Laboratories that run small vacuum chambers, electron microscopes and beam lines need a compact, water-cooled turbomolecular vacuum pump. It works behind a backing pump and holds high vacuum for months. Fans are unwelcome beside a microscope, and so is vibration. The chamber is roughed before the pump starts. Users stop it by bleeding in dry nitrogen through a G1/8 connection. It handles air and inert gases only.

We are a small vacuum-equipment firm with turning, multi-axis milling, grinding, balancing, clean assembly and leak testing. Regular suppliers offer castings, forgings, sheet work, mouldings, springs, rubber, heat treatment and plating.

| Need | Target or limit |
|---|---|
| Volume | 200 a year |
| Works cost | under €3,000 |
| Nitrogen speed | at least 90 l/s |
| Nitrogen compression | at least 10⁷ |
| End pressure, baked chamber | at most 10⁻⁸ mbar |
| Foreline pressure | up to 0.1 mbar |
| Inlet | ISO-K63, ISO 1609 |
| Foreline | KF25, ISO 2861 |
| Mounting | four M8 screws on a 100 mm circle; must hold if the rotor seizes at full speed |
| Height, mount to inlet face | at most 215 mm |
| Footprint, loose hoses and drive plug aside | 180 mm wide; 110 mm in front of the inlet axis, 90 mm behind |
| Mass | at most 6.5 kg |
| Existing controller | 48 V, 150 W, three-phase, up to 1,000 Hz; reads a 10 kΩ thermistor |
| Run-up | at most 6 minutes |
| Cooling water | 0.5 to 2 l/min, 15 to 25 °C, up to 2 bar, in 8 × 6 mm hose; warmed at most 6 K |
| Inlet flange during chamber bake | 100 °C |
| Balance | ISO 21940, G2.5 |
| Bearing service interval | at least 15,000 h |

# The design

**Speed first, because everything hangs on it**

Blades pump well only when their tips move at a fair part of the speed of the molecules, about 470 m/s for nitrogen. The controller stops at 1,000 Hz. A two-pole magnet could then reach 60,000 rpm, and I run it at 54,000, or 900 Hz. A rotor 116 mm across has a tip speed of π × 0.116 × 900 = 328 m/s. A four-pole magnet would be limited to 30,000 rpm. The same tip speed would then need a 209 mm rotor, wider than the whole footprint.

I use ten rotor rows: one steep row at the inlet with blades at 36°, two at 26°, and seven flat ones at 20° for compression. I estimate 107 l/s and a nitrogen compression near 10⁸, both to be tested. A drag stage below the blades would help with hydrogen, but it adds another close-running machined pair. The foreline is held at 0.1 mbar, so the cost aim decides for blades alone.

The rotor is one piece of 7075-T6, turned and then milled on five axes. Separate discs would each need their own fit at 54,000 rpm. The longest blades run from 38 to 58 mm radius, so their root stress is ρω²(0.058² − 0.038²)/2 = 86 MPa. The hub is worse, at an estimated 240 MPa, which is too near the yield of 6061. Blade spacing suits the cutter: the gap between the outlet roots is 2.7 mm, enough for a 2.5 mm cutter reaching 10 mm.

**Where to put the upper bearing**

Grease must stay out of the high vacuum, so both bearings sit on the foreline side. Magnetic bearings would avoid grease, but not at this cost. I choose hybrid 6000 bearings, a standard size, rated for 70,000 rpm.

If the upper bearing stood wholly below the rotor at the same spacing, the rotor would rise 28.5 mm and the pump would be 232.5 mm high. If I lowered the bearing instead, the span would shrink from 84 to about 56 mm. A side force at the rotor's mid-height would load it 1.8 times over, against 1.2 times now. So the rotor is a bell, and a carrier tower holds the bearing inside it.

The outer races float in two rubber rings each, squeezed 13%, to damp the critical speeds. A wave washer pushes the upper race up with 40 N. Thrust rings hold the lower race on both faces. Rubber insulates, so the gap between each pair of damping rings is packed with PFPE grease to carry heat out.

The seats stand 0.15 mm clear of the races and act as stops. With both races hard over in opposite directions, the top of the rotor moves 0.34 mm. Add 0.14 mm for a rotor at 120 °C and an estimated 0.12 mm for speed, and 0.60 mm of the 0.7 mm tip gap is used. The housing on the body and the spacers in the housing each have up to 0.07 mm a side of play, which makes 0.72 mm at the top spacer, where the rotor moves 0.32 mm instead of 0.34 mm. A hard knock at speed can therefore rub: the seats must come closer or the tip gap must grow, and the result has to be tested.

The shaft is 17-4PH. Its hub seat is 0.015 mm larger than the rotor's bore, which opens 0.022 mm when the rotor is warmed to 120 °C. Both ends of the hub stand free of the disc as 16 mm bosses, so that speed opens the fit less there. With shaft and rotor both at 120 °C, unequal expansion takes 9.5 × 100 × 12.8 × 10⁻⁶ = 0.012 mm of the 0.015 mm, so the grip left at speed has to be worked out.

**Stators that can get in**

A one-piece rotor needs split stators, 20 halves a pump and 4,000 a year. Milling them from solid would spend the cost aim on vanes. I laser-cut them from 0.5 mm 5052 sheet and twist all the vanes in one stroke of a form die. Turned 6061 spacers clamp their rims, and each spacer's lip closes round the two halves below it. The rims reach in to 57.5 mm radius, under the blade tips, so no molecule flies straight back through the tip gap.

Sheet thickness adds up over ten stators. The upper housing therefore presses on the stack through a 3 mm rubber ring squeezed 0.6 mm, while the housing itself stops metal to metal. Notches in the outlet spacers pump out the room behind the stack.

**Water, vacuum and a seized rotor in one casing**

Three housings stack on spigots. At 200 a year I turn them from 6061 bar and mill the pockets. Castings would need patterns, and their pores would have to be sealed.

The middle body carries the foreline, nitrogen and water ports. Water goes in along one 6 mm drilling, across the rear through a 5 mm one, and back. The least metal between these drillings and the vacuum is 3.5 mm, and no seal separates the two. The foreline flange is a screwed stainless stub, because turning it in one with the body would need a far larger bar.

The motor sits in the finned lower housing. Its core is bonded in, and a titanium sleeve holds the magnet together. Static rubber seals close every vacuum joint, and the motor leads pass through a bought sealed socket.

A crash is the largest load. The rotor weighs 0.78 kg with an estimated 17 kJ at speed, which is an angular momentum of 6 N m s. Stopped in an assumed 10 ms, it gives 600 N m. Each M8 anchor then carries 600/0.05/4 = 3.0 kN. The six M5 bolts between middle and lower housing carry 600/0.0715/6 = 1.4 kN each, or 110 MPa at the thread root. Stainless bolts of class 70 yield in shear near 260 MPa. Three bolts would hold at 220 MPa, but a stop in 5 ms would double that and break them. Six then carry 1,200/0.0715/6 = 2.8 kN each, or 220 MPa, at the price of three more pockets in the lower housing.

**Order of assembly**

The wound core is bonded in and wired to its socket. The shaft, with magnet and sleeve, is lowered through it, and the lower bearing, nut and retainer follow from below. The middle body goes on and takes its stub, elbows and plugs, then the carrier and upper bearing. The warmed rotor slides on and its nut takes 12 N m once it has cooled. The spindle is balanced in its own bearings with M3 screws in the lower nut and the rotor, and the bottom cap closes it. Only then do the stators and spacers go in, followed by the upper housing, the screen and its snap ring.

**Check against the brief**

- Volume: not shown. The processes suit 200 a year and there is no casting or moulding tool to pay off, but five-axis and balancing hours must be added up.
- Works cost: not costed; the €3,000 must be checked before release. Standard bearings, sheet stators, bar housings and the missing drag stage serve it.
- Nitrogen speed and compression: to be tested. The inlet screen leaves only 62% of the 66 mm throat open (139 hexagons, 4.2 mm across flats) and costs some speed. If the 107 l/s leaves it out, this screen, whose 0.5 mm thickness cuts the 62% to some 55%, brings it to about 88 l/s in the 404 l/s throat. That is short of 90 l/s, and the mesh must then be more open.
- End pressure: to be tested. Hydrogen compression is only about 260 by estimate, so the foreline must be clean.
- Foreline pressure: to be tested at 0.1 mbar. The stub narrows to 9 mm, which throttles large gas loads.
- Inlet: met for a bolted collar, and by size for claw clamps. A 91 mm neck would leave the claws a ledge of only 2 mm behind the flange. This one is 74 mm across and leaves (95 − 74)/2 = 10.5 mm, against 9.5 mm on a flange welded to 76.1 mm pipe. Its straight part is 14 mm long, for hooks that I assume to be 10 mm deep; bought clamps have to be tried on it. The wall is 4 mm round the throat and 3.6 mm at its thinnest round the intake cone. The claws' room makes the throat 10 mm longer. That length alone would pass some 3,500 l/s, and it brings the estimated speed from 110 to 107 l/s.
- KF25 foreline and G1/8 nitrogen connection: met, by a 40 mm flange with a 26.2 mm recess and a thread 10 mm deep.
- Mounting: the pattern is met. Holding a seized rotor is to be tested; the M5 screws, six in each housing joint, are the weak link, and a stop in less than 5 × 220/260 = 4.2 ms would take them past yield. Tightening and uneven sharing cut that margin, by how much I must still calculate. Containment of a burst rotor also needs a test.
- Height: met, 204 mm.
- Footprint: met, 153 mm wide, 95 mm in front at the stub, 80 mm behind at the purge plug.
- Mass: met, 5.8 kg.
- Controller: met for three phases, 900 Hz and a 10 kΩ thermistor. Whether the winding reaches full speed on 48 V is to be tested.
- Run-up: to be tested. Six minutes needs 6/360 = 17 mN m plus drag, or 94 W plus losses at full speed.
- Water: met for warming outside a bake, 150 W into 0.5 l/min giving 4.3 K. A hot inlet flange adds heat through the housing, so warming during a bake is to be tested. The hoses are held by barbs without clips, so their grip at 2 bar is to be tested. The water needs an inhibitor; the buyer must be asked whether theirs can have one.
- Bake at 100 °C: to be tested, with the rotor kept below 120 °C.
- Balance G2.5: to be tested on each pump. Critical speeds and vibration at the inlet have no figures yet and need them.
- Service interval: to be tested. It depends on the bearing temperature, and so on the grease packing.

One more risk is a sudden inrush of air. It squashes the thrust rings, and the least axial gap between blades and vanes is just under 1 mm. That needs a test too.

design.py (build123d, millimetres) builds the pieces and their assembly, and ends with product, the parts list, where each made piece names the folder of its shop programs. Its other words: bodies: what moves as one, the first standing still; joins: how the copies of a body hold; joints: a tree, each at 0 in the pose drawn; after: joints that move first; flexible: thin and springy; order: each copy with the way it comes from, and how far; show: about six seconds of the product at work; in_place: wound, tied or threaded where it sits; yearly: how many are made in a year; spec: the ratings, loads, sizes and flows of such a product; harnesses: wires and cables with their ends, holds and runs, cut to length; fills: oil, gas, sand, potting or vacuum in a vessel, not drawn. Part 1 of 2:

FILE: design.py
"""Water-cooled turbomolecular pump: ISO-K63 inlet, KF25 foreline, ten stages at 54,000 rpm."""
from collections import namedtuple
from itertools import accumulate
from math import cos, degrees, radians, sin, tan

from build123d import *


# Fits, edges and seals
SLIP, STACK_SLIP = 0.025, 0.07  # a side, off the spigots; the stack's thin rings are never quite round
REGISTER_SLIP = 0.015  # a side, off the two spigots that line the bearings up: turned to H6/g5
EDGE = 0.4  # chamfer
CORD, SEAL_H, SEAL_W = 2, 1.5, 2.8  # O-ring and its rebate, 25 % squeeze
SMALL_CORD, SMALL_SEAL_H = 1.5, 1.15
SPIGOT_H = 4
CLEAR = {3: 3.4, 4: 4.5, 5: 5.5}  # clearance holes by thread
Thread = namedtuple("Thread", "d pitch depth drill drill_depth")  # a blind tapped hole

# Middle body
BODY_R, BODY_H, BODY_Z = 76.5, 20, 55
UPPER_Z, PORT_H = BODY_Z + BODY_H, BODY_H / 2
PORT_Z = BODY_Z + PORT_H
LOWER_SPIGOT_R, CENTRE_R, GAS_FLOOR, STACK_FOOT = 54, 28, 19, 26.5
WELL_D, WELL_Y, WELL_DEPTH = 12, -45, 15  # gas well, blind, so that dust stays out of the motor room
WATER_X, SPOT_D, SPOT_Y = 50, 18, -49
PIPE_PORT = Thread(9.728, 0.907, 10, 8.8, 13)  # G1/8, ISO 228
WATER_D, WATER_L, CROSS_D, CROSS_Y = 6, 87, 5, 34  # waterways
PLUG_PORT, PLUG_L, PLUG_X, PLUG_SPOT_D = Thread(8, 1, 9.5, 7, 12), 8, 64, 10
PURGE_FACE, PURGE_D, PURGE_Y = 75, 3, 47  # G1/8 at the rear, into the motor room, for barrier gas and venting

# Housing screws and their pockets
BOLT_D, BOLT_R = 5, 71.5
UPPER_ANGLES = LOWER_ANGLES = range(0, 360, 60)  # three would break if the rotor stopped in 5 ms
UPPER_FLANGE, LOWER_FLANGE = 8.5, 6.5
POCKET_W, POCKET_H, POCKET_CORNER = 22, 8, 3
FLUTE_W, FLUTE_L, FLUTE_FILLET = 10, 30, 4
POCKET_BACK = BOLT_R - FLUTE_W / 2
SPANNER_BACK = 62  # the lower pockets are deeper, for a spanner's jaws

# Upper housing, heights from its joint face
UPPER_H = 129
INLET_R, INLET_T, INLET_BORE_R = 47.5, 12, 35  # ISO-K63, ISO 1609
INLET_BEVEL = 0.8  # on the flange's back
COLLAR_GROOVE_R, COLLAR_GROOVE_DEPTH = 2, 1.5  # for the retaining ring of a bolted collar
PRY_D, PRY_DEPTH, PRY_ANGLE = 4, 4, -30  # the hole by which that ring is lifted out
NECK_R, NECK_H = 37, 103  # leaves claw clamps a ledge of 10.5 and a straight neck of 14
SHOULDER_R, SHOULDER_H = 71.5, 79
SKIRT_R, SKIRT_H, RIM_H, WAIST_R, WAIST_H = 75.5, 15.5, 10, 72.5, 12.5
RIB_GROOVES, RIB_PITCH, RIB_GROOVE_W, RIB_DEPTH = 6, 7.1, 3, 2.5
SCREEN_H, THROAT_R, THROAT_H, CONE_H = 120, 33, 100, 83.5
SCREEN_T, MESH_PITCH, MESH_WEB = 0.5, 5, 0.8
SNAP_WIRE, SNAP_GROOVE_W, SNAP_ARC, SNAP_FREE_R, EAR_R, EAR_L = 1.6, 1.85, 320, 37, 4, 2  # pliers pinch its ears
SNAP_H = SCREEN_H + SCREEN_T

# Lower housing
FOOT_R, FOOT_H, FOOT_CONE_H = 68.5, 4, 6
FIN_RADII, FIN_Z, FIN_T, FIN_PITCH, FIN_ROOT_R = (68.5, 70.5, 71, 72.5, 73.5), 10, 3, 7, 60
NAPE_R, NAPE_Z = 68, 44.5
CAP_R, CAP_T, CAP_Z, CAP_BORE_R, CAP_SPIGOT_H, CAP_SCREW_R, CAP_SCREWS = 38, 4, 7, 24, 2.5, 32, 4
CAP_RECESS_D = 24  # room for the shaft's nut
BLIND_M3, BLIND_M4 = Thread(3, 0.5, 4, 2.5, 5.5), Thread(4, 0.7, 7.5, 3.3, 9.5)
ANCHOR, ANCHOR_R = Thread(8, 1.25, 16, 6.8, 20), 50  # four M8 in the foot take the torque of a rotor crash
RETAINER_R, RETAINER_BORE_R, RETAINER_T, RETAINER_SCREW_R, VENT_D = 23.5, 11.2, 2, 18.5, 3
SOCKET_Y, SOCKET_Z, SOCKET_W, SOCKET_T, SOCKET_HOLES = 57, 29, 32, 4, 24
SOCKET_FLAT, SOCKET_CORNER, WIRE_BORE_D, WIRE_BORE_END = 34, 4.5, 18, 20
WIRE_WELL_D, WIRE_WELL_Y = 20, 41
SOCKET_SEAL_D, PIN_CIRCLE_R, PIN_TAIL, PINS = 20, 4, 10, 5

# Bearings 6000 and shaft
BEARING_BORE, BEARING_OD, BEARING_W, BALL_D, BALLS = 10, 26, 8, 4.76, 7
LOWER_BEARING_Z, UPPER_BEARING_Z = 16, 100
SEAT_R, LIP_R, LIP_T = BEARING_OD / 2 + 0.15, 10.7, 1.8  # the races float in rubber; the seat only stops them short of a blade rub
DAMPER_CORD, DAMPER_W, DAMPER_R, DAMPER_AT = 1.5, 2, 14.3, (2, 6)  # 13 % squeeze: soft, to keep the critical speeds low
PACKING_LITRES = 0.0001  # grease between each pair of damping rings carries the bearing's heat to its seat
THRUST_RING_D, THRUST_GAP = 23, 1.2  # a ring on each face of the lower outer race, 20 % squeeze
RETAINER_TOP, LIP_Z = LOWER_BEARING_Z - THRUST_GAP, LOWER_BEARING_Z + BEARING_W + THRUST_GAP
WAVE_OD, WAVE_ID, WAVE_T, WAVE_H = 25.6, 21.4, 0.3, 1.4  # 2.8 high when free: 40 N, and 1300 MPa against a yield of 1550
WAVE_SHIM_ID, WAVE_SHIM_T = 19, 0.5  # keeps its crests off the aluminium
SHIM_OD, SHIM_T = 16, 1
SHAFT_Z, SHAFT_TOP, SHAFT_D, JOURNAL_D = 8, 150, 14, 10.002  # journals at the top of js4
HUB_BORE, HUB_SEAT_D = 9.5, 9.515  # the seat is ground to suit its rotor, whose bore opens by 0.022 at 120 C
NUT_D, NUT_H, NUT_AF, NUT_NOSE_D, NUT_NOSE_H, RELIEF_D, RELIEF_W = 8, 8, 18, 14, 1, 6.6, 2
THREAD_LEAD, CENTRE_HOLE_D = 0.7, 5.4
KEY_AF, KEY_DEPTH, KEY_PILOT, KEY_PILOT_DEPTH = 4, 4.5, 4.1, 6  # a key in one end holds the shaft for the nut at the other
NUT_TRIM_R, ROTOR_TRIM_R, TRIM_SCREW_L = 7, 17, 3  # rings of tapped holes for the balancing screws

# Motor, two poles and twelve slots
CORE_Z, CORE_H, CORE_R, CORE_BORE_R, GLUE_GAP = 35, 18, 27, 12, 0.1
SLOTS, SLOT_R, SLOT_FLOOR_R, TOOTH_W, SLOT_MOUTH, LINER = 12, 13.5, 20.5, 3, 1.6, 0.25
END_TURN_H, END_TURN_R, WINDING_ROOM_R = 7, 23, 25.5
MAGNET_D, MAGNET_BORE, SLEEVE_D, SLEEVE_BORE, SLEEVE_FLOOR, COLLAR_H = 20, 12, 22, 20.04, 3, 5

# Bearing carrier
CARRIER_Z = BODY_Z + GAS_FLOOR
CARRIER_H = UPPER_BEARING_Z + BEARING_W - CARRIER_Z
CARRIER_R, CARRIER_T, TOWER_R, CARRIER_SCREW_R, CARRIER_SCREWS = 38, 4, 19, 32, 4
CARRIER_VENT = (25, 0)  # the motor room is pumped and purged through this hole, not through the bearing

# Blade stack, from the outlet up: each stage is a stator and the rotor row above it
# A blade is four times as long as the cutter that passes between the roots
Stage = namedtuple("Stage", "root_r angle blades blade_t row_h row_lift vanes pitch")
OUTLET = Stage(root_r=48, angle=20, blades=30, blade_t=0.7, row_h=2.8, row_lift=2.3, vanes=72, pitch=6.8)
MIDDLE = Stage(root_r=46, angle=26, blades=30, blade_t=0.7, row_h=4, row_lift=3.3, vanes=60, pitch=9)
INLET = Stage(root_r=38, angle=36, blades=22, blade_t=0.9, row_h=6, row_lift=4.3, vanes=56, pitch=12)
STAGES = [OUTLET] * 7 + [MIDDLE] * 2 + [INLET]
TIP_R, SHROUD_R, STACK_R, NEST_R, NEST_H = 58, 58.7, 63, 61.5, 2
STATOR_R, STATOR_RIM_R = NEST_R - 0.15, 57.5  # the rim covers the tip gap, so that no molecule flies straight back
SHEET, SLIT, WEB_W, END_PLAY = 0.5, 0.4, 1, 0.1
VANE_DROP = 0.7  # below the rim: less than the axial gap, so that a half slides in over the spacer
INNER_RING_W, DRUM_GAP = 4, 0.8
# The room behind the stack is shut at the foreline and at the inlet; the outlet spacers' notches return its gas to the lower rows
NOTCH_W, NOTCH_DROP, NOTCH_ANGLES = 3, 0.5, range(15, 180, 30)
TOP_NOTCH_RISE = 0.5  # the top spacer's notches vent the corner inside the stack O-ring, and leave its seat whole
TOP_RING_H, TOP_RING_R, STACK_CORD, STACK_GAP = 3, 59.5, 3, 2.4
STATOR_Z = list(accumulate((s.pitch for s in STAGES[:-1]), initial=BODY_Z + STACK_FOOT))
STACK_TOP = STATOR_Z[-1] + SHEET + TOP_RING_H

# Rotor
ROTOR_Z = STATOR_Z[0] - 1  # its skirt fills the last stator's bore
ROWS = [(s, z + s.row_lift - ROTOR_Z) for s, z in zip(STAGES, STATOR_Z)]
ROTOR_H = ROWS[-1][1] + INLET.row_h
HUB_Z, HUB_TOP = UPPER_BEARING_Z + BEARING_W + SHIM_T, 141
BOSS_R, BOSS_H, BOSS_FILLET = 8, 9, 4  # both ends of the hub stand free of the disc, so that speed doesn't open their fit
BELL_R, BELL_MOUTH_R, BELL_MOUTH_H, NUT_ROOM_R = 30, 38, 20, 27

# Foreline stub: KF25, ISO 2861
KF_R, KF_RIM, KF_TAPER, KF_RECESS_R, KF_RECESS = 20, 3, 15, 13.1, 2.5
STUB_Y, STUB_L, STUB_D, STUB_BORE = -75.5, 19.5, 19.5, 10.5
STUB_PORT, STUB_THREAD_L, STUB_RELIEF_D = Thread(14, 1, 19.5, 13, 21.5), 18, 12.6
STUB_LAND, STUB_LAND_BORE = 2.5, 14.25  # a plain land under the shoulder is the O-ring's inner wall
STUB_THROAT, STUB_THROAT_END = 9, 3  # the bore narrows to leave wall under the relief
STUB_SEAL_D, STUB_FLATS, STUB_FLATS_AT, STUB_FLATS_W = 17.8, 17, 7, 8

# Water elbows and hoses
SEAL_LIP_ID, SEAL_RING_ID, SEAL_RING_OD, SEAL_RING_T = 10.4, 12.4, 15.9, 2  # bonded seal G1/8
ELBOW_AF, ELBOW_HEX, ELBOW_STEM_D, ELBOW_L, ELBOW_BORE = 17, (14.5, 20), 10, 36, 5
TAIL_AT, TAIL_D, TAIL_L, HOSE_D, HOSE_BORE, CUFF_FROM, CUFF_TAPER = 29, 7, 22, 8, 6, 5.5, 4
TAIL_Y = SPOT_Y - SEAL_RING_T - TAIL_AT
SUPPLY_DROOP, RETURN_DROOP = 53, 39
SUPPLY_RUN, RETURN_RUN = [(53, -10, -43), (111, -27, -61)], [(57, 0, -34)]


def section(profile):
    """Half section through the axis, from (radius, height) corners."""
    return Face(Wire.make_polygon([(r, 0, z) for r, z in profile]))


def ring(inner, outer, low, high):
    return section([(inner, low), (outer, low), (outer, high), (inner, high)])


def radial(angle, radius, z):
    """A plane that looks outward from the axis, with its y upward."""
    out = Vector(1, 0, 0).rotate(Axis.Z, angle)
    return Plane(out * radius + Vector(0, 0, z), x_dir=out.rotate(Axis.Z, 90), z_dir=out)


def bore(plane, d, depth, places=((0, 0),)):
    """Flat-bottomed holes into the part being built."""
    with BuildSketch(plane, mode=Mode.PRIVATE) as holes:
        with Locations(*places):
            Circle(d / 2)
    extrude(holes.sketch, amount=-depth, mode=Mode.SUBTRACT)


def tapped(plane, thread, places=((0, 0),)):
    bore(plane, thread.drill, thread.drill_depth, places)
    bore(plane, thread.d, thread.depth, places)


def circle_of(radius, angles):
    return [(radius * cos(radians(a)), radius * sin(radians(a))) for a in angles]


def notches(floor):
    """Pump-out notches in the top of the ring being built."""
    with BuildSketch(Plane.XY.offset(floor), mode=Mode.PRIVATE) as cuts:
        for angle in NOTCH_ANGLES:
            Rectangle(2 * STACK_R, NOTCH_W, rotation=angle)
    extrude(cuts.sketch, amount=NOTCH_DROP + NEST_H, mode=Mode.SUBTRACT)


UPPER_BOLTS, LOWER_BOLTS = circle_of(BOLT_R, UPPER_ANGLES), circle_of(BOLT_R, LOWER_ANGLES)
CAP_HOLES = circle_of(CAP_SCREW_R, range(45, 360, 360 // CAP_SCREWS))
ANCHOR_HOLES = circle_of(ANCHOR_R, range(45, 360, 90))
NUT_TRIM_HOLES, ROTOR_TRIM_HOLES = (circle_of(r, range(0, 360, 60)) for r in (NUT_TRIM_R, ROTOR_TRIM_R))
PULLER_HOLES = circle_of(ROTOR_TRIM_R, range(30, 360, 120))
CARRIER_HOLES = circle_of(CARRIER_SCREW_R, range(45, 360, 360 // CARRIER_SCREWS))
RETAINER_HOLES, VENT = circle_of(RETAINER_SCREW_R, (0, 120, 240)), (-RETAINER_SCREW_R, 0)
SOCKET_SCREWS = [(x * SOCKET_HOLES / 2, y * SOCKET_HOLES / 2) for x in (-1, 1) for y in (-1, 1)]
SOCKET_PINS = circle_of(PIN_CIRCLE_R, range(18, 360, 360 // PINS))
SOCKET_PLANE = radial(90, SOCKET_Y, SOCKET_Z)


def screw_pocket(back):
    """Room for a screw's head on the +x side, standing on z = 0, and the flute by which the screw goes in."""
    with BuildPart() as pocket:
        with BuildSketch(radial(0, POCKET_BACK, 0)):
            with Locations((0, FLUTE_L / 2)):
                SlotOverall(FLUTE_L, FLUTE_W, rotation=90)
        extrude(amount=BODY_R - POCKET_BACK + 1)
        fillet(pocket.faces().sort_by(Axis.X)[0].edges(), FLUTE_FILLET)
        with BuildSketch(radial(0, back, 0)):
            with Locations((0, POCKET_H / 2)):
                RectangleRounded(POCKET_W, POCKET_H, POCKET_CORNER)
        extrude(amount=BODY_R - back + 1)
    return pocket.part


def skirt_radius(z):
    return SKIRT_R + (SHOULDER_R - SKIRT_R) * (z - SKIRT_H) / (SHOULDER_H - SKIRT_H)


STACK_ROOM_H = STACK_TOP + STACK_GAP - UPPER_Z
RIB_GROOVE_TOPS = [SKIRT_H + RIB_PITCH * (k + 1) for k in range(RIB_GROOVES)]
UPPER_OUTSIDE = [(BODY_R - EDGE, 0), (BODY_R, EDGE), (BODY_R, RIM_H), (WAIST_R, WAIST_H), (WAIST_R, SKIRT_H),
                 (SKIRT_R, SKIRT_H), (SHOULDER_R, SHOULDER_H), (NECK_R, NECK_H), (NECK_R, UPPER_H - INLET_T),
                 (INLET_R - INLET_BEVEL, UPPER_H - INLET_T), (INLET_R, UPPER_H - INLET_T + INLET_BEVEL),
                 (INLET_R, UPPER_H - EDGE), (INLET_R - EDGE, UPPER_H)]
UPPER_INSIDE = [(STACK_R + SEAL_W, 0), (STACK_R + SEAL_W, SEAL_H), (STACK_R + EDGE, SEAL_H), (STACK_R, SEAL_H + EDGE),
                (STACK_R, STACK_ROOM_H), (SHROUD_R, STACK_ROOM_H), (SHROUD_R, CONE_H), (THROAT_R, THROAT_H), (THROAT_R, SCREEN_H)]
INLET_INSIDE = [(INLET_BORE_R, SCREEN_H), (INLET_BORE_R, UPPER_H - EDGE), (INLET_BORE_R + EDGE, UPPER_H)]


def make_upper_housing():
    pocket, groove_z = screw_pocket(POCKET_BACK), UPPER_H - INLET_T / 2
    with BuildPart() as housing:
        revolve(section(UPPER_OUTSIDE + (UPPER_INSIDE + INLET_INSIDE)[::-1]), Axis.Z)
        for top in RIB_GROOVE_TOPS:
            revolve(ring(skirt_radius(top) - RIB_DEPTH, BODY_R, top - RIB_GROOVE_W, top), Axis.Z, mode=Mode.SUBTRACT)
        revolve(ring(THROAT_R, INLET_BORE_R + SNAP_WIRE / 2, SNAP_H, SNAP_H + SNAP_GROOVE_W), Axis.Z, mode=Mode.SUBTRACT)
        with Locations((0, 0, groove_z)):
            Torus(INLET_R - COLLAR_GROOVE_DEPTH + COLLAR_GROOVE_R, COLLAR_GROOVE_R, mode=Mode.SUBTRACT)
        bore(radial(PRY_ANGLE, INLET_R, groove_z), PRY_D, PRY_DEPTH)
        add([Location((0, 0, UPPER_FLANGE), a) * pocket for a in UPPER_ANGLES], mode=Mode.SUBTRACT)
        bore(Plane.XY.offset(UPPER_FLANGE), CLEAR[BOLT_D], UPPER_FLANGE, UPPER_BOLTS)
    return housing.part


LOWER_FIT_R, UPPER_FIT_R, NEST_FIT_R = LOWER_SPIGOT_R - REGISTER_SLIP, STACK_R - STACK_SLIP, NEST_R - STACK_SLIP
BODY_BELOW = [(LOWER_FIT_R - EDGE, -SPIGOT_H), (LOWER_FIT_R, EDGE - SPIGOT_H), (LOWER_FIT_R, 0), (BODY_R - EDGE, 0), (BODY_R, EDGE)]
BODY_ABOVE = [(BODY_R, BODY_H - EDGE), (BODY_R - EDGE, BODY_H), (UPPER_FIT_R, BODY_H), (UPPER_FIT_R, STACK_FOOT - NEST_H - EDGE),
              (UPPER_FIT_R - EDGE, STACK_FOOT - NEST_H), (NEST_FIT_R, STACK_FOOT - NEST_H), (NEST_FIT_R, STACK_FOOT)]
BODY_INSIDE = [(CENTRE_R, -SPIGOT_H), (CENTRE_R, GAS_FLOOR), (SHROUD_R, GAS_FLOOR), (SHROUD_R, STACK_FOOT)]


def make_middle_body():
    ports = [(-WATER_X, 0), (WATER_X, 0)]
    foreline, water, purge = radial(-90, -STUB_Y, PORT_H), radial(-90, -SPOT_Y, PORT_H), radial(90, PURGE_FACE, PORT_H)
    cross = Plane((PLUG_X, CROSS_Y, PORT_H), z_dir=(1, 0, 0))
    with BuildPart() as body:
        revolve(section(BODY_BELOW + BODY_ABOVE + BODY_INSIDE[::-1]), Axis.Z)
        bore(Plane.XY.offset(BODY_H), BOLT_D, BODY_H, UPPER_BOLTS)
        bore(Plane.XY.offset(GAS_FLOOR), 4, GAS_FLOOR + SPIGOT_H, CARRIER_HOLES)
        bore(Plane.XY.offset(GAS_FLOOR), WELL_D, WELL_DEPTH, [(0, WELL_Y)])
        split(bisect_by=foreline, keep=Keep.BOTTOM)
        bore(foreline, STUB_SEAL_D, SMALL_SEAL_H)
        bore(foreline, STUB_LAND_BORE, STUB_LAND + 0.5)
        tapped(foreline, STUB_PORT)
        bore(foreline, STUB_BORE, WELL_Y - STUB_Y)
        bore(water, SPOT_D, -BODY_R, ports)
        tapped(water, PIPE_PORT, ports)
        bore(water, WATER_D, WATER_L, ports)
        bore(cross, PLUG_SPOT_D, -BODY_R)
        tapped(cross, PLUG_PORT)
        bore(cross, CROSS_D, PLUG_X + WATER_X)
        bore(purge, SPOT_D, -BODY_R)
        tapped(purge, PIPE_PORT)
        bore(purge, PURGE_D, PURGE_FACE - PURGE_Y)
        bore(Plane.XY.offset(-SPIGOT_H), 2 * PURGE_D, -SPIGOT_H - PORT_H - PURGE_D, [(0, PURGE_Y)])
    return body.part


FINS = [(r, FIN_Z + k * FIN_PITCH) for k, r in enumerate(FIN_RADII)]
LOWER_DECK = BODY_Z - SPIGOT_H - 0.5
LOWER_OUTSIDE = [(FOOT_R - EDGE, 0), (FOOT_R, EDGE), (FOOT_R, FOOT_H), (FIN_ROOT_R, FOOT_CONE_H),
                 *[p for r, z in FINS for p in ((FIN_ROOT_R, z), (r, z), (r, z + FIN_T), (FIN_ROOT_R, z + FIN_T))][:-1],
                 (NAPE_R, NAPE_Z), (NAPE_R, BODY_Z - LOWER_FLANGE), (BODY_R, BODY_Z - LOWER_FLANGE),
                 (BODY_R, BODY_Z - EDGE), (BODY_R - EDGE, BODY_Z)]
CAP_ROOM = [(CAP_R + 0.5, 0), (CAP_R + 0.5, CAP_Z), (CAP_BORE_R + SEAL_W, CAP_Z), (CAP_BORE_R + SEAL_W, CAP_Z + SEAL_H),
            (CAP_BORE_R, CAP_Z + SEAL_H), (CAP_BORE_R, RETAINER_TOP)]
MOTOR_ROOM = [(LIP_R, LIP_Z + LIP_T), (WINDING_ROOM_R, LIP_Z + LIP_T), (WINDING_ROOM_R, CORE_Z), (CORE_R, CORE_Z),
              (CORE_R, LOWER_DECK), (LOWER_SPIGOT_R, LOWER_DECK), (LOWER_SPIGOT_R, BODY_Z - SEAL_H),
              (LOWER_SPIGOT_R + SEAL_W, BODY_Z - SEAL_H), (LOWER_SPIGOT_R + SEAL_W, BODY_Z)]
LOWER_SEAT = [(SEAT_R, RETAINER_TOP), (SEAT_R, LIP_Z), (LIP_R, LIP_Z)]


def damper_grooves(bearing_z):
    return [(DAMPER_R, bearing_z + up - DAMPER_W / 2, bearing_z + up + DAMPER_W / 2) for up in DAMPER_AT]


def make_lower_housing():
    pocket, motor_floor = Rot(X=180) * screw_pocket(SPANNER_BACK), Plane.XY.offset(LIP_Z + LIP_T)
    with BuildPart() as housing:
        revolve(section(LOWER_OUTSIDE + (CAP_ROOM + LOWER_SEAT + MOTOR_ROOM)[::-1]), Axis.Z)
        revolve([ring(LIP_R, *groove) for groove in damper_grooves(LOWER_BEARING_Z)], Axis.Z, mode=Mode.SUBTRACT)
        add([Location((0, 0, BODY_Z - LOWER_FLANGE), a) * pocket for a in LOWER_ANGLES], mode=Mode.SUBTRACT)
        bore(Plane.XY.offset(BODY_Z), CLEAR[BOLT_D], LOWER_FLANGE, LOWER_BOLTS)
        tapped(Plane.XY.offset(CAP_Z).reverse(), BLIND_M4, CAP_HOLES)
        tapped(Plane.XY.reverse(), ANCHOR, ANCHOR_HOLES)
        bore(motor_floor, 3, LIP_Z + LIP_T - RETAINER_TOP, RETAINER_HOLES)
        bore(motor_floor, VENT_D, LIP_Z + LIP_T - RETAINER_TOP, [VENT])
        with BuildSketch(SOCKET_PLANE):
            RectangleRounded(SOCKET_FLAT, SOCKET_FLAT, SOCKET_CORNER)
        extrude(amount=BODY_R, mode=Mode.SUBTRACT)
        bore(SOCKET_PLANE, WIRE_BORE_D, SOCKET_Y - WIRE_BORE_END)
        tapped(SOCKET_PLANE, BLIND_M4, SOCKET_SCREWS)
        bore(Plane.XY.offset(LOWER_DECK), WIRE_WELL_D, LOWER_DECK - SOCKET_Z, [(0, WIRE_WELL_Y)])
    return housing.part


CAP_OUTSIDE = [(CAP_R - EDGE, -CAP_T), (CAP_R, EDGE - CAP_T), (CAP_R, 0), (CAP_BORE_R - 2 * SLIP, 0),
               (CAP_BORE_R - 2 * SLIP, CAP_SPIGOT_H - EDGE), (CAP_BORE_R - 2 * SLIP - EDGE, CAP_SPIGOT_H)]


def make_bottom_cap():
    with BuildPart() as cap:
        revolve(section([(0, -CAP_T), *CAP_OUTSIDE, (0, CAP_SPIGOT_H)]), Axis.Z)
        bore(Plane.XY, CLEAR[4], CAP_T, CAP_HOLES)
        bore(Plane.XY.offset(CAP_SPIGOT_H), CAP_RECESS_D, CAP_SPIGOT_H)
    return cap.part


def make_retainer():
    with BuildPart() as retainer:
        revolve(ring(RETAINER_BORE_R, RETAINER_R, 0, RETAINER_T), Axis.Z)
        bore(Plane.XY.offset(RETAINER_T), CLEAR[3], RETAINER_T, [*RETAINER_HOLES, VENT])
    return retainer.part


WAVE_SEAT, CARRIER_FIT_R = UPPER_BEARING_Z - WAVE_H - WAVE_SHIM_T - CARRIER_Z, CENTRE_R - REGISTER_SLIP
CARRIER_BELOW = [(CARRIER_FIT_R - EDGE, -SPIGOT_H), (CARRIER_FIT_R, EDGE - SPIGOT_H), (CARRIER_FIT_R, 0), (CARRIER_R, 0)]
CARRIER_ABOVE = [(CARRIER_R, CARRIER_T), (TOWER_R + 4, CARRIER_T), (TOWER_R, CARRIER_T + 4), (TOWER_R, CARRIER_H - 1), (TOWER_R - 1, CARRIER_H)]
CARRIER_INSIDE = [(LIP_R, -SPIGOT_H), (LIP_R, WAVE_SEAT), (SEAT_R, WAVE_SEAT), (SEAT_R, CARRIER_H)]


def make_bearing_carrier():
    with BuildPart() as carrier:
        revolve(section(CARRIER_BELOW + CARRIER_ABOVE + CARRIER_INSIDE[::-1]), Axis.Z)
        revolve([ring(LIP_R, *groove) for groove in damper_grooves(UPPER_BEARING_Z - CARRIER_Z)], Axis.Z, mode=Mode.SUBTRACT)
        bore(Plane.XY.offset(CARRIER_T), CLEAR[4], CARRIER_T, CARRIER_HOLES)
        bore(Plane.XY.offset(CARRIER_T), VENT_D, CARRIER_T + SPIGOT_H, [CARRIER_VENT])
    return carrier.part


# The shaft's steps from the bottom: diameter, and the height in the pump at which each ends
SHAFT_STEPS = [(NUT_D, LOWER_BEARING_Z + 1.5 - RELIEF_W), (RELIEF_D, LOWER_BEARING_Z + 1.5), (JOURNAL_D, LOWER_BEARING_Z + BEARING_W + SHIM_T),
               (MAGNET_BORE - 2 * SLIP, CORE_Z + CORE_H), (MAGNET_D, CORE_Z + CORE_H + COLLAR_H), (SHAFT_D, UPPER_BEARING_Z),
               (JOURNAL_D, HUB_Z - 0.3), (HUB_SEAT_D, HUB_TOP - RELIEF_W), (RELIEF_D, HUB_TOP), (NUT_D, SHAFT_TOP)]
SHAFT_SPANS = [(d, low - SHAFT_Z, high - SHAFT_Z) for (_, low), (d, high) in zip([(0, SHAFT_Z), *SHAFT_STEPS], SHAFT_STEPS)]
CENTRE_HOLE = CENTRE_HOLE_D / 2 / tan(radians(30))


def make_shaft():
    length, mouth = SHAFT_TOP - SHAFT_Z, CENTRE_HOLE_D / 2
    steps = [(d / 2, z) for d, *ends in SHAFT_SPANS for z in ends]
    with BuildPart() as shaft:
        revolve(section([(0, CENTRE_HOLE), (mouth, 0), *steps, (mouth, length), (0, length - CENTRE_HOLE)]), Axis.Z)
        for d, lead in ((NUT_D, THREAD_LEAD), (HUB_SEAT_D, EDGE)):
            rims = shaft.edges().filter_by(GeomType.CIRCLE).filter_by(lambda e: 2 * e.radius > d - 0.01).sort_by(Axis.Z)
            chamfer([rims[0], rims[-1]], lead)
        for end, inward in ((0, 1), (length, -1)):
            bore(Plane.XY.offset(end), KEY_PILOT, -inward * KEY_PILOT_DEPTH)
            hexagon(KEY_AF, end, end + inward * KEY_DEPTH, Mode.SUBTRACT)
    return shaft.part


def make_shaft_nut():
    """Stands on its nose, which is faced in one chucking with the thread."""
    with BuildPart() as nut:
        hexagon(NUT_AF, NUT_NOSE_H, NUT_H)
        revolve(ring(0, NUT_NOSE_D / 2, 0, NUT_NOSE_H), Axis.Z)
        Hole(NUT_D / 2)
        tapped(Plane.XY.offset(NUT_H), BLIND_M3, NUT_TRIM_HOLES)
    return nut.part


SLEEVE_H = SLEEVE_FLOOR + CORE_H + COLLAR_H


def make_magnet_sleeve():
    with BuildPart() as sleeve:
        revolve(ring(MAGNET_BORE / 2, SLEEVE_D / 2, 0, SLEEVE_H), Axis.Z)
        bore(Plane.XY.offset(SLEEVE_H), SLEEVE_BORE, SLEEVE_H - SLEEVE_FLOOR)
        chamfer(sleeve.edges().group_by(Axis.Z)[-1].sort_by(SortBy.RADIUS)[0], EDGE)
    return sleeve.part


def slot_sketch(inset):
    with BuildSketch(mode=Mode.PRIVATE) as slots:
        Circle(SLOT_FLOOR_R - inset)
        Circle(SLOT_R + inset, mode=Mode.SUBTRACT)
        with PolarLocations(SLOT_R, SLOTS, 180 / SLOTS):
            Rectangle(2 * SLOT_R, TOOTH_W + 2 * inset, mode=Mode.SUBTRACT)
    return slots.sketch


def make_motor_core():  # its bonded sheets are drawn as one
    with BuildPart() as core:
        with BuildSketch():
            Circle(CORE_R - GLUE_GAP)
            Circle(CORE_BORE_R, mode=Mode.SUBTRACT)
            add(slot_sketch(0), mode=Mode.SUBTRACT)
            with PolarLocations(SLOT_R, SLOTS):
                Rectangle(TOOTH_W, SLOT_MOUTH, mode=Mode.SUBTRACT)
        extrude(amount=CORE_H)
    return core.part


def make_motor_winding():  # its wires, and the aramid paper under the end turns, are drawn as one
    with BuildPart() as winding:
        extrude(slot_sketch(LINER), amount=CORE_H)
        for z in (-END_TURN_H, CORE_H):
            revolve(ring(SLOT_R, END_TURN_R, z, z + END_TURN_H), Axis.Z)
    return winding.part


def drum_radius(stage):
    return stage.root_r - INNER_RING_W - DRUM_GAP


BELL = [(BELL_MOUTH_R, 0), (BELL_MOUTH_R, BELL_MOUTH_H), (BELL_R, BELL_MOUTH_H + BELL_MOUTH_R - BELL_R), (BELL_R, HUB_Z - ROTOR_Z)]


def blade(stage):
    """One rotor blade along +x. The rotor turns anticlockwise from above, so the upper edge leads."""
    lean, wide = stage.row_h / 2 / tan(radians(stage.angle)), stage.blade_t / 2 / sin(radians(stage.angle))
    with BuildPart() as part:
        with BuildSketch(Plane.YZ.offset(stage.root_r - 1)):
            Polygon((-lean - wide, 0), (wide - lean, 0), (lean + wide, stage.row_h), (lean - wide, stage.row_h), align=None)
        extrude(amount=TIP_R)
        Cylinder(TIP_R, 4 * stage.row_h, rotation=(0, 0, 180), mode=Mode.INTERSECT)
    return part.part


# The hollows round the hub's two bosses: outer radius, height of the mouth, and the way in
HOLLOWS = [(BELL_R, HUB_Z - ROTOR_Z, 1), (NUT_ROOM_R, HUB_TOP - ROTOR_Z, -1)]
DISC_TOP = HUB_TOP - BOSS_H - ROTOR_Z


def make_rotor():
    blades, drum, below = {s: blade(s) for s in set(STAGES)}, [], 0
    for stage, z in ROWS:
        drum += [(drum_radius(stage), below), (drum_radius(stage), z), (stage.root_r, z), (stage.root_r, z + stage.row_h)]
        below = z + stage.row_h
    hub = [(HUB_BORE / 2, HUB_TOP - ROTOR_Z), (HUB_BORE / 2, HUB_Z - ROTOR_Z + EDGE), (HUB_BORE / 2 + EDGE, HUB_Z - ROTOR_Z)]
    with BuildPart() as rotor:
        revolve(section([*drum, (NUT_ROOM_R, ROTOR_H), (NUT_ROOM_R, HUB_TOP - ROTOR_Z), *hub, *BELL[::-1]]), Axis.Z)
        for radius, mouth, inward in HOLLOWS:
            hollow = ring(BOSS_R, radius, mouth, mouth + inward * BOSS_H)
            floor = hollow.vertices().group_by(Axis.Z)[inward > 0]
            revolve(hollow.fillet_2d(BOSS_FILLET, floor), Axis.Z, mode=Mode.SUBTRACT)
        tapped(Plane.XY.offset(DISC_TOP), BLIND_M3, ROTOR_TRIM_HOLES)
        tapped(Plane.XY.offset(DISC_TOP), BLIND_M4, PULLER_HOLES)
        add([Location((0, 0, z), 360 * k / s.blades) * blades[s] for s, z in ROWS for k in range(s.blades)])
    return rotor.part


def vane_outline(stage):
    """A vane in the flat, with its webs on the x axis: the low edge from root to tip, then the high edge back."""
    step, root, tip = radians(360 / stage.vanes), stage.root_r + SLIT, STATOR_RIM_R - SLIT - 0.05
    low = VANE_DROP / sin(radians(stage.angle))
    return [(root, low), (tip, low), *[(x, (low + SLIT) / cos(step) - x * tan(step)) for x in (tip, root)]]


def web_angles(stage):
    root, low = vane_outline(stage)[0]
    return [(k + 1) * 360 / stage.vanes - degrees(low / root) for k in range(stage.vanes // 2)]


TWIST = Axis((0, 0, SHEET / 2), (-1, 0, 0))


def make_stator_half(stage):
    """Each vane is twisted on a web at either end, against the lean of the rotor's blades."""
    outline = vane_outline(stage)
    with BuildPart() as flat:
        with BuildSketch():
            Polygon(*outline[::-1], align=None)
        extrude(amount=SHEET)
    with BuildPart() as webs:  # their twist is drawn as one half step
        with Locations(((stage.root_r + outline[0][0]) / 2, 0), ((STATOR_RIM_R + outline[1][0]) / 2, 0)):
            Box(SLIT + 0.1, WEB_W, SHEET, align=(Align.CENTER, Align.CENTER, Align.MIN))
    with BuildPart() as vane:
        add(flat.part.rotate(TWIST, stage.angle))
        add(webs.part.rotate(TWIST, stage.angle / 2))
    with BuildPart() as half:
        revolve(ring(stage.root_r - INNER_RING_W, stage.root_r, 0, SHEET), Axis.Z, 180)
        revolve(ring(STATOR_RIM_R, STATOR_R, 0, SHEET), Axis.Z, 180)
        split(bisect_by=Plane.ZX.offset(END_PLAY))
        add([Rot(Z=a) * vane.part for a in web_angles(stage)])
    return half.part


def spacer_outside(height, step_r=NEST_FIT_R, step_h=NEST_H):
    r, step = UPPER_FIT_R, height - step_h
    return [(r, -NEST_H), (r, step - EDGE), (r - EDGE, step), (step_r, step), (step_r, height)]


SPACER_INSIDE = [(NEST_R + EDGE, -NEST_H), (NEST_R, EDGE - NEST_H), (NEST_R, 0), (SHROUD_R, 0)]
TOP_RING_OUTSIDE = spacer_outside(TOP_RING_H + STACK_CORD / 2, TOP_RING_R, STACK_CORD / 2)


def make_spacer(outside, notch_drop=None):
    """Stands on a stator's rim at z = 0; its lip closes round the two halves and the ring below."""
    with BuildPart() as spacer:
        revolve(section([*outside, (SHROUD_R, outside[-1][1]), *SPACER_INSIDE[::-1]]), Axis.Z)
        if notch_drop:
            notches(outside[-2][1] - notch_drop)
    return spacer.part


SCREEN_R = INLET_BORE_R - 0.2
MESH_CELLS = [(x, y) for j in range(-7, 8) for i in range(-7, 8)
              for x, y in [((i + j % 2 / 2) * MESH_PITCH, j * MESH_PITCH * sin(radians(60)))] if x * x + y * y < (THROAT_R - MESH_PITCH / 2) ** 2]


def make_inlet_screen():
    with BuildPart() as screen:
        with BuildSketch():
            Circle(SCREEN_R)
            with Locations(*MESH_CELLS):
                RegularPolygon((MESH_PITCH - MESH_WEB) / 2, 6, major_radius=False, rotation=30, mode=Mode.SUBTRACT)
        extrude(amount=SCREEN_T)
    return screen.part


EAR_TIP = (INLET_BORE_R - EAR_R - EAR_L, -EAR_R, 0)


def make_snap_ring():
    with BuildPart() as part:
        with BuildLine() as path:
            wire = PolarLine(EAR_TIP, EAR_L, 0)
            for radius, angle in ((EAR_R, 90), (INLET_BORE_R, SNAP_ARC), (EAR_R, 90)):
                wire = JernArc(wire @ 1, wire % 1, radius, angle)
            Line(wire @ 1, wire @ 1 + (wire % 1) * EAR_L)
        with BuildSketch(Plane(EAR_TIP, z_dir=(1, 0, 0))):
            Circle(SNAP_WIRE / 2)
        sweep(path=path.line)
    return part.part


STUB_R = STUB_D / 2
STUB_OUTSIDE = [(STUB_PORT.d / 2 - THREAD_LEAD, -STUB_THREAD_L), (STUB_PORT.d / 2, THREAD_LEAD - STUB_THREAD_L),
                (STUB_PORT.d / 2, 0), (STUB_R, 0), (STUB_R, STUB_L - KF_RIM - (KF_R - STUB_R) * tan(radians(KF_TAPER))),
                (KF_R, STUB_L - KF_RIM), (KF_R, STUB_L)]
STUB_RECESS = [(KF_RECESS_R, STUB_L), (KF_RECESS_R, STUB_L - KF_RECESS)]


def make_foreline_stub():
    with BuildPart() as stub:
        revolve(section([*STUB_OUTSIDE, *STUB_RECESS, (STUB_THROAT / 2, STUB_L - KF_RECESS), (STUB_THROAT / 2, -STUB_THREAD_L)]), Axis.Z)
        bore(Plane.XY.offset(STUB_L), STUB_BORE, STUB_L - STUB_THROAT_END)
        revolve(ring(STUB_RELIEF_D / 2, STUB_R, -STUB_LAND - RELIEF_W, -STUB_LAND), Axis.Z, mode=Mode.SUBTRACT)
        with Locations(*[(0, side * (STUB_FLATS / 2 + 1), STUB_FLATS_AT) for side in (-1, 1)]):
            Box(STUB_D, 2, STUB_FLATS_W, mode=Mode.SUBTRACT)
    return stub.part


# Bought parts
def make_ring(inner_d, outer_d, height):
    with BuildPart() as part:
        revolve(ring(inner_d / 2, outer_d / 2, 0, height), Axis.Z)
    return part.part


def make_o_ring(inner_d, cord):
    with BuildPart() as part:
        Torus((inner_d + cord) / 2, cord / 2)
    return part.part


def hexagon(across_flats, low, high, mode=Mode.ADD):
    with BuildSketch(Plane.XY.offset(low), mode=Mode.PRIVATE) as flats:
        RegularPolygon(across_flats / 2, 6, major_radius=False)
    extrude(flats.sketch, amount=high - low, mode=mode)
    if mode == Mode.ADD:
        r = across_flats / 2 - 0.2
        revolve(section([(r, high), (r + 3, high), (r + 3, high - 3 * tan(radians(30)))]), Axis.Z, mode=Mode.SUBTRACT)


def make_socket_screw(d, length, head_d, head_h, key, button=False):
    with BuildPart() as screw:
        with BuildSketch(Plane.XZ):
            with BuildLine():
                rim, crown = ((head_d / 2, 0.15 * head_h), (0.2 * head_d, head_h)) if button else ((head_d / 2, 0.9 * head_h), (0.45 * head_d, head_h))
                Polyline(crown, (0, head_h), (0, -length), (d / 2, -length), (d / 2, 0), (head_d / 2, 0), rim)
                RadiusArc(crown, rim, 0.55 * head_d)
            make_face()
        revolve(axis=Axis.Z)
        hexagon(key, 0.4 * head_h, head_h, Mode.SUBTRACT)
    return screw.part


def make_hex_bolt(d, length, across_flats, head_h):
    with BuildPart() as bolt:
        hexagon(across_flats, 0, head_h)
        revolve(ring(0, d / 2, -length, 0), Axis.Z)
    return bolt.part


def make_trim_screw():
    with BuildPart() as screw:
        revolve(ring(0.3, BLIND_M3.d / 2, -TRIM_SCREW_L, 0), Axis.Z)
        hexagon(1.5, -1.5, 0, Mode.SUBTRACT)
    return screw.part


def make_purge_plug():
    with BuildPart() as plug:
        revolve(section([(0, -PLUG_L), (PIPE_PORT.d / 2, -PLUG_L), (PIPE_PORT.d / 2, 0), (7, 0), (7, 2.5), (6.5, 3), (0, 3)]), Axis.Z)
        hexagon(5, -2, 3, Mode.SUBTRACT)
    return plug.part


def make_seal_lip():
    inner, outer = SEAL_LIP_ID / 2, SEAL_RING_ID / 2
    with BuildPart() as lip:
        revolve(section([(inner, -0.3), (outer, 0), (outer, SEAL_RING_T), (inner, SEAL_RING_T + 0.3)]), Axis.Z)
    return lip.part


def make_plug():  # its taper thread is drawn straight
    with BuildPart() as plug:
        revolve(ring(0, PLUG_PORT.d / 2, -PLUG_L, 0), Axis.Z)
        hexagon(4, -PLUG_L / 2, 0, Mode.SUBTRACT)
    return plug.part


BALL_CIRCLE_R = (BEARING_BORE + BEARING_OD) / 4


def make_outer_race():
    with BuildPart() as race:
        revolve(ring(LIP_R, BEARING_OD / 2, 0, BEARING_W), Axis.Z)
        with Locations((0, 0, BEARING_W / 2)):
            Torus(BALL_CIRCLE_R, BALL_D / 2 + 0.02, mode=Mode.SUBTRACT)
    return race.part


def make_inner_race():  # drawn with the balls, without cage and shields
    with BuildPart() as race:
        revolve(ring(BEARING_BORE / 2, 2 * BALL_CIRCLE_R - LIP_R, 0, BEARING_W), Axis.Z)
        with Locations((0, 0, BEARING_W / 2)), PolarLocations(BALL_CIRCLE_R, BALLS):
            Sphere(BALL_D / 2)
    return race.part


def make_wave_washer():
    wave = (WAVE_H - WAVE_T) / 2
    rims = [Edge.make_spline([(d / 2 * cos(a), d / 2 * sin(a), wave + wave * cos(3 * a)) for a in map(radians, range(0, 360, 10))], periodic=True)
            for d in (WAVE_ID, WAVE_OD)]
    with BuildPart() as washer:
        extrude(Face.make_surface_from_curves(*rims), amount=WAVE_T, dir=(0, 0, 1))
    return washer.part


def make_thermistor():  # a glass bead, drawn as a block
    with BuildPart() as bead:
        Box(3, 3, 1.5, align=(Align.CENTER, Align.CENTER, Align.MIN))
    return bead.part


def make_socket():
    with BuildPart() as socket:
        with BuildSketch():
            RectangleRounded(SOCKET_W, SOCKET_W, (SOCKET_W - SOCKET_HOLES) / 2)
        extrude(amount=SOCKET_T)
        revolve(ring(7.5, 9, SOCKET_T, 14), Axis.Z)
        revolve(ring(SOCKET_SEAL_D / 2, SOCKET_SEAL_D / 2 + 1.4 * SMALL_CORD, 0, SMALL_SEAL_H), Axis.Z, mode=Mode.SUBTRACT)
        bore(Plane.XY.offset(SOCKET_T), CLEAR[4], SOCKET_T, SOCKET_SCREWS)
        with BuildSketch(Plane.XY.offset(-PIN_TAIL)):
            with Locations(*SOCKET_PINS):
                Circle(0.8)
        extrude(amount=PIN_TAIL + 11)
    return socket.part


def make_water_elbow():  # black nickel on brass; its stem swivels in the hexagon, and is drawn as set
    tail = Plane((0, 0, TAIL_AT), z_dir=(1, 0, 0))
    with BuildPart() as elbow:
        hexagon(ELBOW_AF, *ELBOW_HEX)
        revolve(section([(0, -8), (PIPE_PORT.d / 2, -8), (PIPE_PORT.d / 2, 0), (ELBOW_AF / 2 - 0.2, 0), (ELBOW_AF / 2 - 0.2, ELBOW_HEX[0]),
                         (ELBOW_STEM_D / 2, ELBOW_HEX[0]), (ELBOW_STEM_D / 2, ELBOW_L - 1), (ELBOW_STEM_D / 2 - 1, ELBOW_L), (0, ELBOW_L)]), Axis.Z)
        with BuildSketch(tail):
            Circle(TAIL_D / 2)
        extrude(amount=TAIL_L)
        with Locations(tail.offset(TAIL_L - 1.5)):  # the barb
            Cone(TAIL_D / 2 + 0.3, TAIL_D / 2, 3)
        bore(Plane.XY.offset(TAIL_AT + 3), WATER_D, ELBOW_L + 8)
        bore(tail.offset(TAIL_L), ELBOW_BORE, TAIL_L)
    return elbow.part


def make_hose(droop, run):
    """Starts on the elbow's axis; its cuff is stretched over the tail."""
    way = Vector(cos(radians(droop)), 0, -sin(radians(droop)))
    wall, free = (HOSE_D - HOSE_BORE) / 2, TAIL_L + CUFF_TAPER
    inside = [(TAIL_D / 2, CUFF_FROM), (TAIL_D / 2, TAIL_L), (HOSE_BORE / 2, free)]
    tail = Plane((0, 0, 0), x_dir=(0, 1, 0), z_dir=way)
    with BuildPart() as hose:
        with BuildLine() as path:
            Spline(way * free, *run, tangents=(way, Vector(run[-1]) - (run[0] if len(run) > 1 else way * free) + Vector(0, 0, 4)))
        with BuildSketch(tail.offset(free)):
            Circle(HOSE_D / 2)
            Circle(HOSE_BORE / 2, mode=Mode.SUBTRACT)
        sweep(path=path.line)
        revolve(tail * section(inside + [(r + wall, z) for r, z in inside[::-1]]), Axis((0, 0, 0), way))
    return hose.part


def at(z, turn=0):
    return Location((0, 0, z), turn)


def stators(stage):
    """Both halves of each stator of a kind; the split turns a quarter from one to the next."""
    return [at(z, 90 * k + half) for k, (s, z) in enumerate(zip(STAGES, STATOR_Z)) if s == stage for half in (-90, 90)]


def spacers(stage):
    return [at(z + SHEET) for s, z in zip(STAGES[:-1], STATOR_Z) if s == stage]

BEARINGS = (LOWER_BEARING_Z, UPPER_BEARING_Z)
FORELINE = Location((0, STUB_Y, PORT_Z), (90, 0, 0))
WATER_PORTS = [Location((x, SPOT_Y, PORT_Z), (90, 0, -droop)) for x, droop in ((-WATER_X, SUPPLY_DROOP), (WATER_X, RETURN_DROOP))]
PURGE_PORT = radial(90, PURGE_FACE, PORT_Z).location
PIPE_PORTS = [*WATER_PORTS, PURGE_PORT]
THERMISTOR, DOWN = radial(90, END_TURN_R, CORE_Z - END_TURN_H + 1.5), (180, 0, 0)
NUTS = [Location((0, 0, LOWER_BEARING_Z), DOWN), at(HUB_TOP)]
# Two balancing screws in each plane; which holes they take, and their length, differ from pump to pump
TRIM_SCREWS = [face * Pos(x, y) for face, holes in ((NUTS[0] * at(NUT_H), NUT_TRIM_HOLES), (at(ROTOR_Z + DISC_TOP), ROTOR_TRIM_HOLES))
               for x, y in holes[0:3:2]]

if __name__ == "__main__":
    outer_race, inner_race, damper = make_outer_race(), make_inner_race(), make_o_ring(BEARING_OD, DAMPER_CORD)
    shim, thrust_ring = make_ring(BEARING_BORE + 0.1, SHIM_OD, SHIM_T), make_o_ring(THRUST_RING_D, DAMPER_CORD)
    elbow, seal_ring, seal_lip = make_water_elbow(), make_ring(SEAL_RING_ID, SEAL_RING_OD, SEAL_RING_T), make_seal_lip()
    shaft_nut, trim_screw = make_shaft_nut(), make_trim_screw()
    m3, m4 = make_socket_screw(3, 8, 5.5, 3, 2.5), make_socket_screw(4, 12, 7, 4, 3)
    cap_screw, housing_screw = make_socket_screw(4, 10, 7.6, 2.2, 2.5, True), make_socket_screw(BOLT_D, 16, 9.5, 2.75, 3, True)
    housing_bolt = make_hex_bolt(BOLT_D, 16, 8, 3.5)
    halves = {s: make_stator_half(s) for s in set(STAGES)}
    rings = {s: make_spacer(spacer_outside(s.pitch - SHEET), drop) for s, drop in ((OUTLET, NOTCH_DROP), (MIDDLE, None))}
    assembly = Compound(children=[
        at(0) * make_lower_housing(),  # Lower housing-1
        at(BODY_Z) * make_middle_body(),  # Middle body-1
        at(UPPER_Z) * make_upper_housing(),  # Upper housing-1
        at(CAP_Z) * make_bottom_cap(),  # Bottom cap-1
        at(CARRIER_Z) * make_bearing_carrier(),  # Bearing carrier-1
        at(RETAINER_TOP - RETAINER_T) * make_retainer(),  # Bearing retainer-1
        at(SHAFT_Z) * make_shaft(),  # Shaft-1
        at(ROTOR_Z) * make_rotor(),  # Rotor-1
        at(CORE_Z) * make_ring(MAGNET_BORE, MAGNET_D, CORE_H),  # Magnet-1
        at(CORE_Z - SLEEVE_FLOOR) * make_magnet_sleeve(),  # Magnet sleeve-1
        at(CORE_Z) * make_motor_core(),  # Motor core-1
        at(CORE_Z) * make_motor_winding(),  # Motor winding-1
        THERMISTOR.location * make_thermistor(),  # Thermistor-1
        *[place * halves[OUTLET] for place in stators(OUTLET)],  # Outlet stator half
        *[place * halves[MIDDLE] for place in stators(MIDDLE)],  # Middle stator half
        *[place * halves[INLET] for place in stators(INLET)],  # Inlet stator half
        *[place * rings[OUTLET] for place in spacers(OUTLET)],  # Outlet spacer
        *[place * rings[MIDDLE] for place in spacers(MIDDLE)],  # Middle spacer
        at(STACK_TOP - TOP_RING_H) * make_spacer(TOP_RING_OUTSIDE, -TOP_NOTCH_RISE),  # Top spacer-1
        at(STACK_TOP + STACK_GAP / 2) * make_o_ring(2 * TOP_RING_R, STACK_CORD),  # Stack O-ring-1
        at(UPPER_Z + SCREEN_H) * make_inlet_screen(),  # Inlet screen-1
        at(UPPER_Z + SNAP_H + SNAP_WIRE / 2) * make_snap_ring(),  # Snap ring-1
        FORELINE * make_foreline_stub(),  # Foreline stub-1
        FORELINE * at(-SMALL_SEAL_H / 2) * make_o_ring(STUB_PORT.d, SMALL_CORD),  # Stub O-ring-1
        *[at(z) * outer_race for z in BEARINGS],  # Bearing outer race
        *[at(z) * inner_race for z in BEARINGS],  # Bearing inner race
        *[at(z + up) * damper for z in BEARINGS for up in DAMPER_AT],  # Damping ring
        *[at(z) * thrust_ring for z in (LIP_Z - THRUST_GAP / 2, RETAINER_TOP + THRUST_GAP / 2)],  # Thrust ring
        *[at(z + BEARING_W) * shim for z in BEARINGS],  # Shim
        at(UPPER_BEARING_Z - WAVE_H) * make_wave_washer(),  # Wave washer-1
        at(CARRIER_Z + WAVE_SEAT) * make_ring(WAVE_SHIM_ID, BEARING_OD, WAVE_SHIM_T),  # Seat shim-1
        *[place * shaft_nut for place in NUTS],  # Shaft nut
        *[place * trim_screw for place in TRIM_SCREWS],  # Balancing screw
        at(UPPER_Z + SEAL_H / 2) * make_o_ring(2 * STACK_R, CORD),  # Upper O-ring-1
        at(BODY_Z - SEAL_H / 2) * make_o_ring(2 * LOWER_SPIGOT_R, CORD),  # Lower O-ring-1
        at(CAP_Z + SEAL_H / 2) * make_o_ring(2 * CAP_BORE_R, CORD),  # Cap O-ring-1
        SOCKET_PLANE.location * make_socket(),  # Motor socket-1
        SOCKET_PLANE.location * at(SMALL_SEAL_H / 2) * make_o_ring(SOCKET_SEAL_D, SMALL_CORD),  # Socket O-ring-1
        *[port * seal_ring for port in PIPE_PORTS],  # Bonded seal ring
        *[port * seal_lip for port in PIPE_PORTS],  # Bonded seal lip
        PURGE_PORT * at(SEAL_RING_T) * make_purge_plug(),  # Purge plug-1
        *[port * at(SEAL_RING_T) * elbow for port in WATER_PORTS],  # Water elbow
        Location((-WATER_X, TAIL_Y, PORT_Z)) * make_hose(SUPPLY_DROOP, SUPPLY_RUN),  # Supply hose-1
        Location((WATER_X, TAIL_Y, PORT_Z)) * make_hose(RETURN_DROOP, RETURN_RUN),  # Return hose-1
        Location((PLUG_X, CROSS_Y, PORT_Z), (0, 90, 0)) * make_plug(),  # Water plug-1
        *[Location((x, y, UPPER_Z + UPPER_FLANGE)) * housing_screw for x, y in UPPER_BOLTS],  # Housing screw
        *[Location((x, y, BODY_Z - LOWER_FLANGE), DOWN) * housing_bolt for x, y in LOWER_BOLTS],  # Housing bolt
        *[Location((x, y, CARRIER_Z + CARRIER_T)) * m4 for x, y in CARRIER_HOLES],  # Carrier screw
        *[Location((x, y, CAP_Z - CAP_T), DOWN) * cap_screw for x, y in CAP_HOLES],  # Cap screw
        *[Location((x, y, RETAINER_TOP - RETAINER_T), DOWN) * m3 for x, y in RETAINER_HOLES],  # Retainer screw
        *[SOCKET_PLANE.location * Location((x, y, SOCKET_T)) * cap_screw for x, y in SOCKET_SCREWS],  # Socket screw
    ])


def made(folder, material, finish):
    return {"folder": folder, "material": material, "finish": finish}


def o_ring(inner_d, cord):
    return {"bought": f"ORING {inner_d:g}x{cord:g}", "material": "rubber FKM", "finish": "black rubber"}


def stainless(name):
    return {"bought": name, "material": "stainless steel 304", "finish": "stainless"}


def thread(d, pitch, start, end, male=True):
    return {"male": male, "d": d, "pitch": pitch, "from": [0, 0, start], "to": [0, 0, end]}


def copies(name, count):
    return [f"{name}-{k + 1}" for k in range(count)]


def put(names, way, travel):
    return {"put": [names] if isinstance(names, str) else names, "from": list(way), "travel": travel}


def stack_order():
    steps = []
    for k, stage in enumerate(STAGES):
        kind, n = {OUTLET: "Outlet", MIDDLE: "Middle", INLET: "Inlet"}[stage], STAGES[:k].count(stage)
        for half, way in enumerate(circle_of(BODY_R, (90 * k, 90 * k + 180)), 1):
            steps.append({"put": [f"{kind} stator half-{2 * n + half}"], "path": [[0, 0, VANE_DROP + 0.1], [*way, 0]]})
        steps.append(put(f"{kind} spacer-{n + 1}" if k < len(STAGES) - 1 else "Top spacer-1", ABOVE, 90))
    return steps


def socket_end(*numbers):
    pins = {str(n): SOCKET_PLANE.from_local_coords((*SOCKET_PINS[n - 1], -PIN_TAIL)) for n in numbers}
    return {"on": "Motor socket-1", "by": "solder", "at": sum(pins.values(), Vector()) / len(pins), "out": FRONT, "pins": pins}
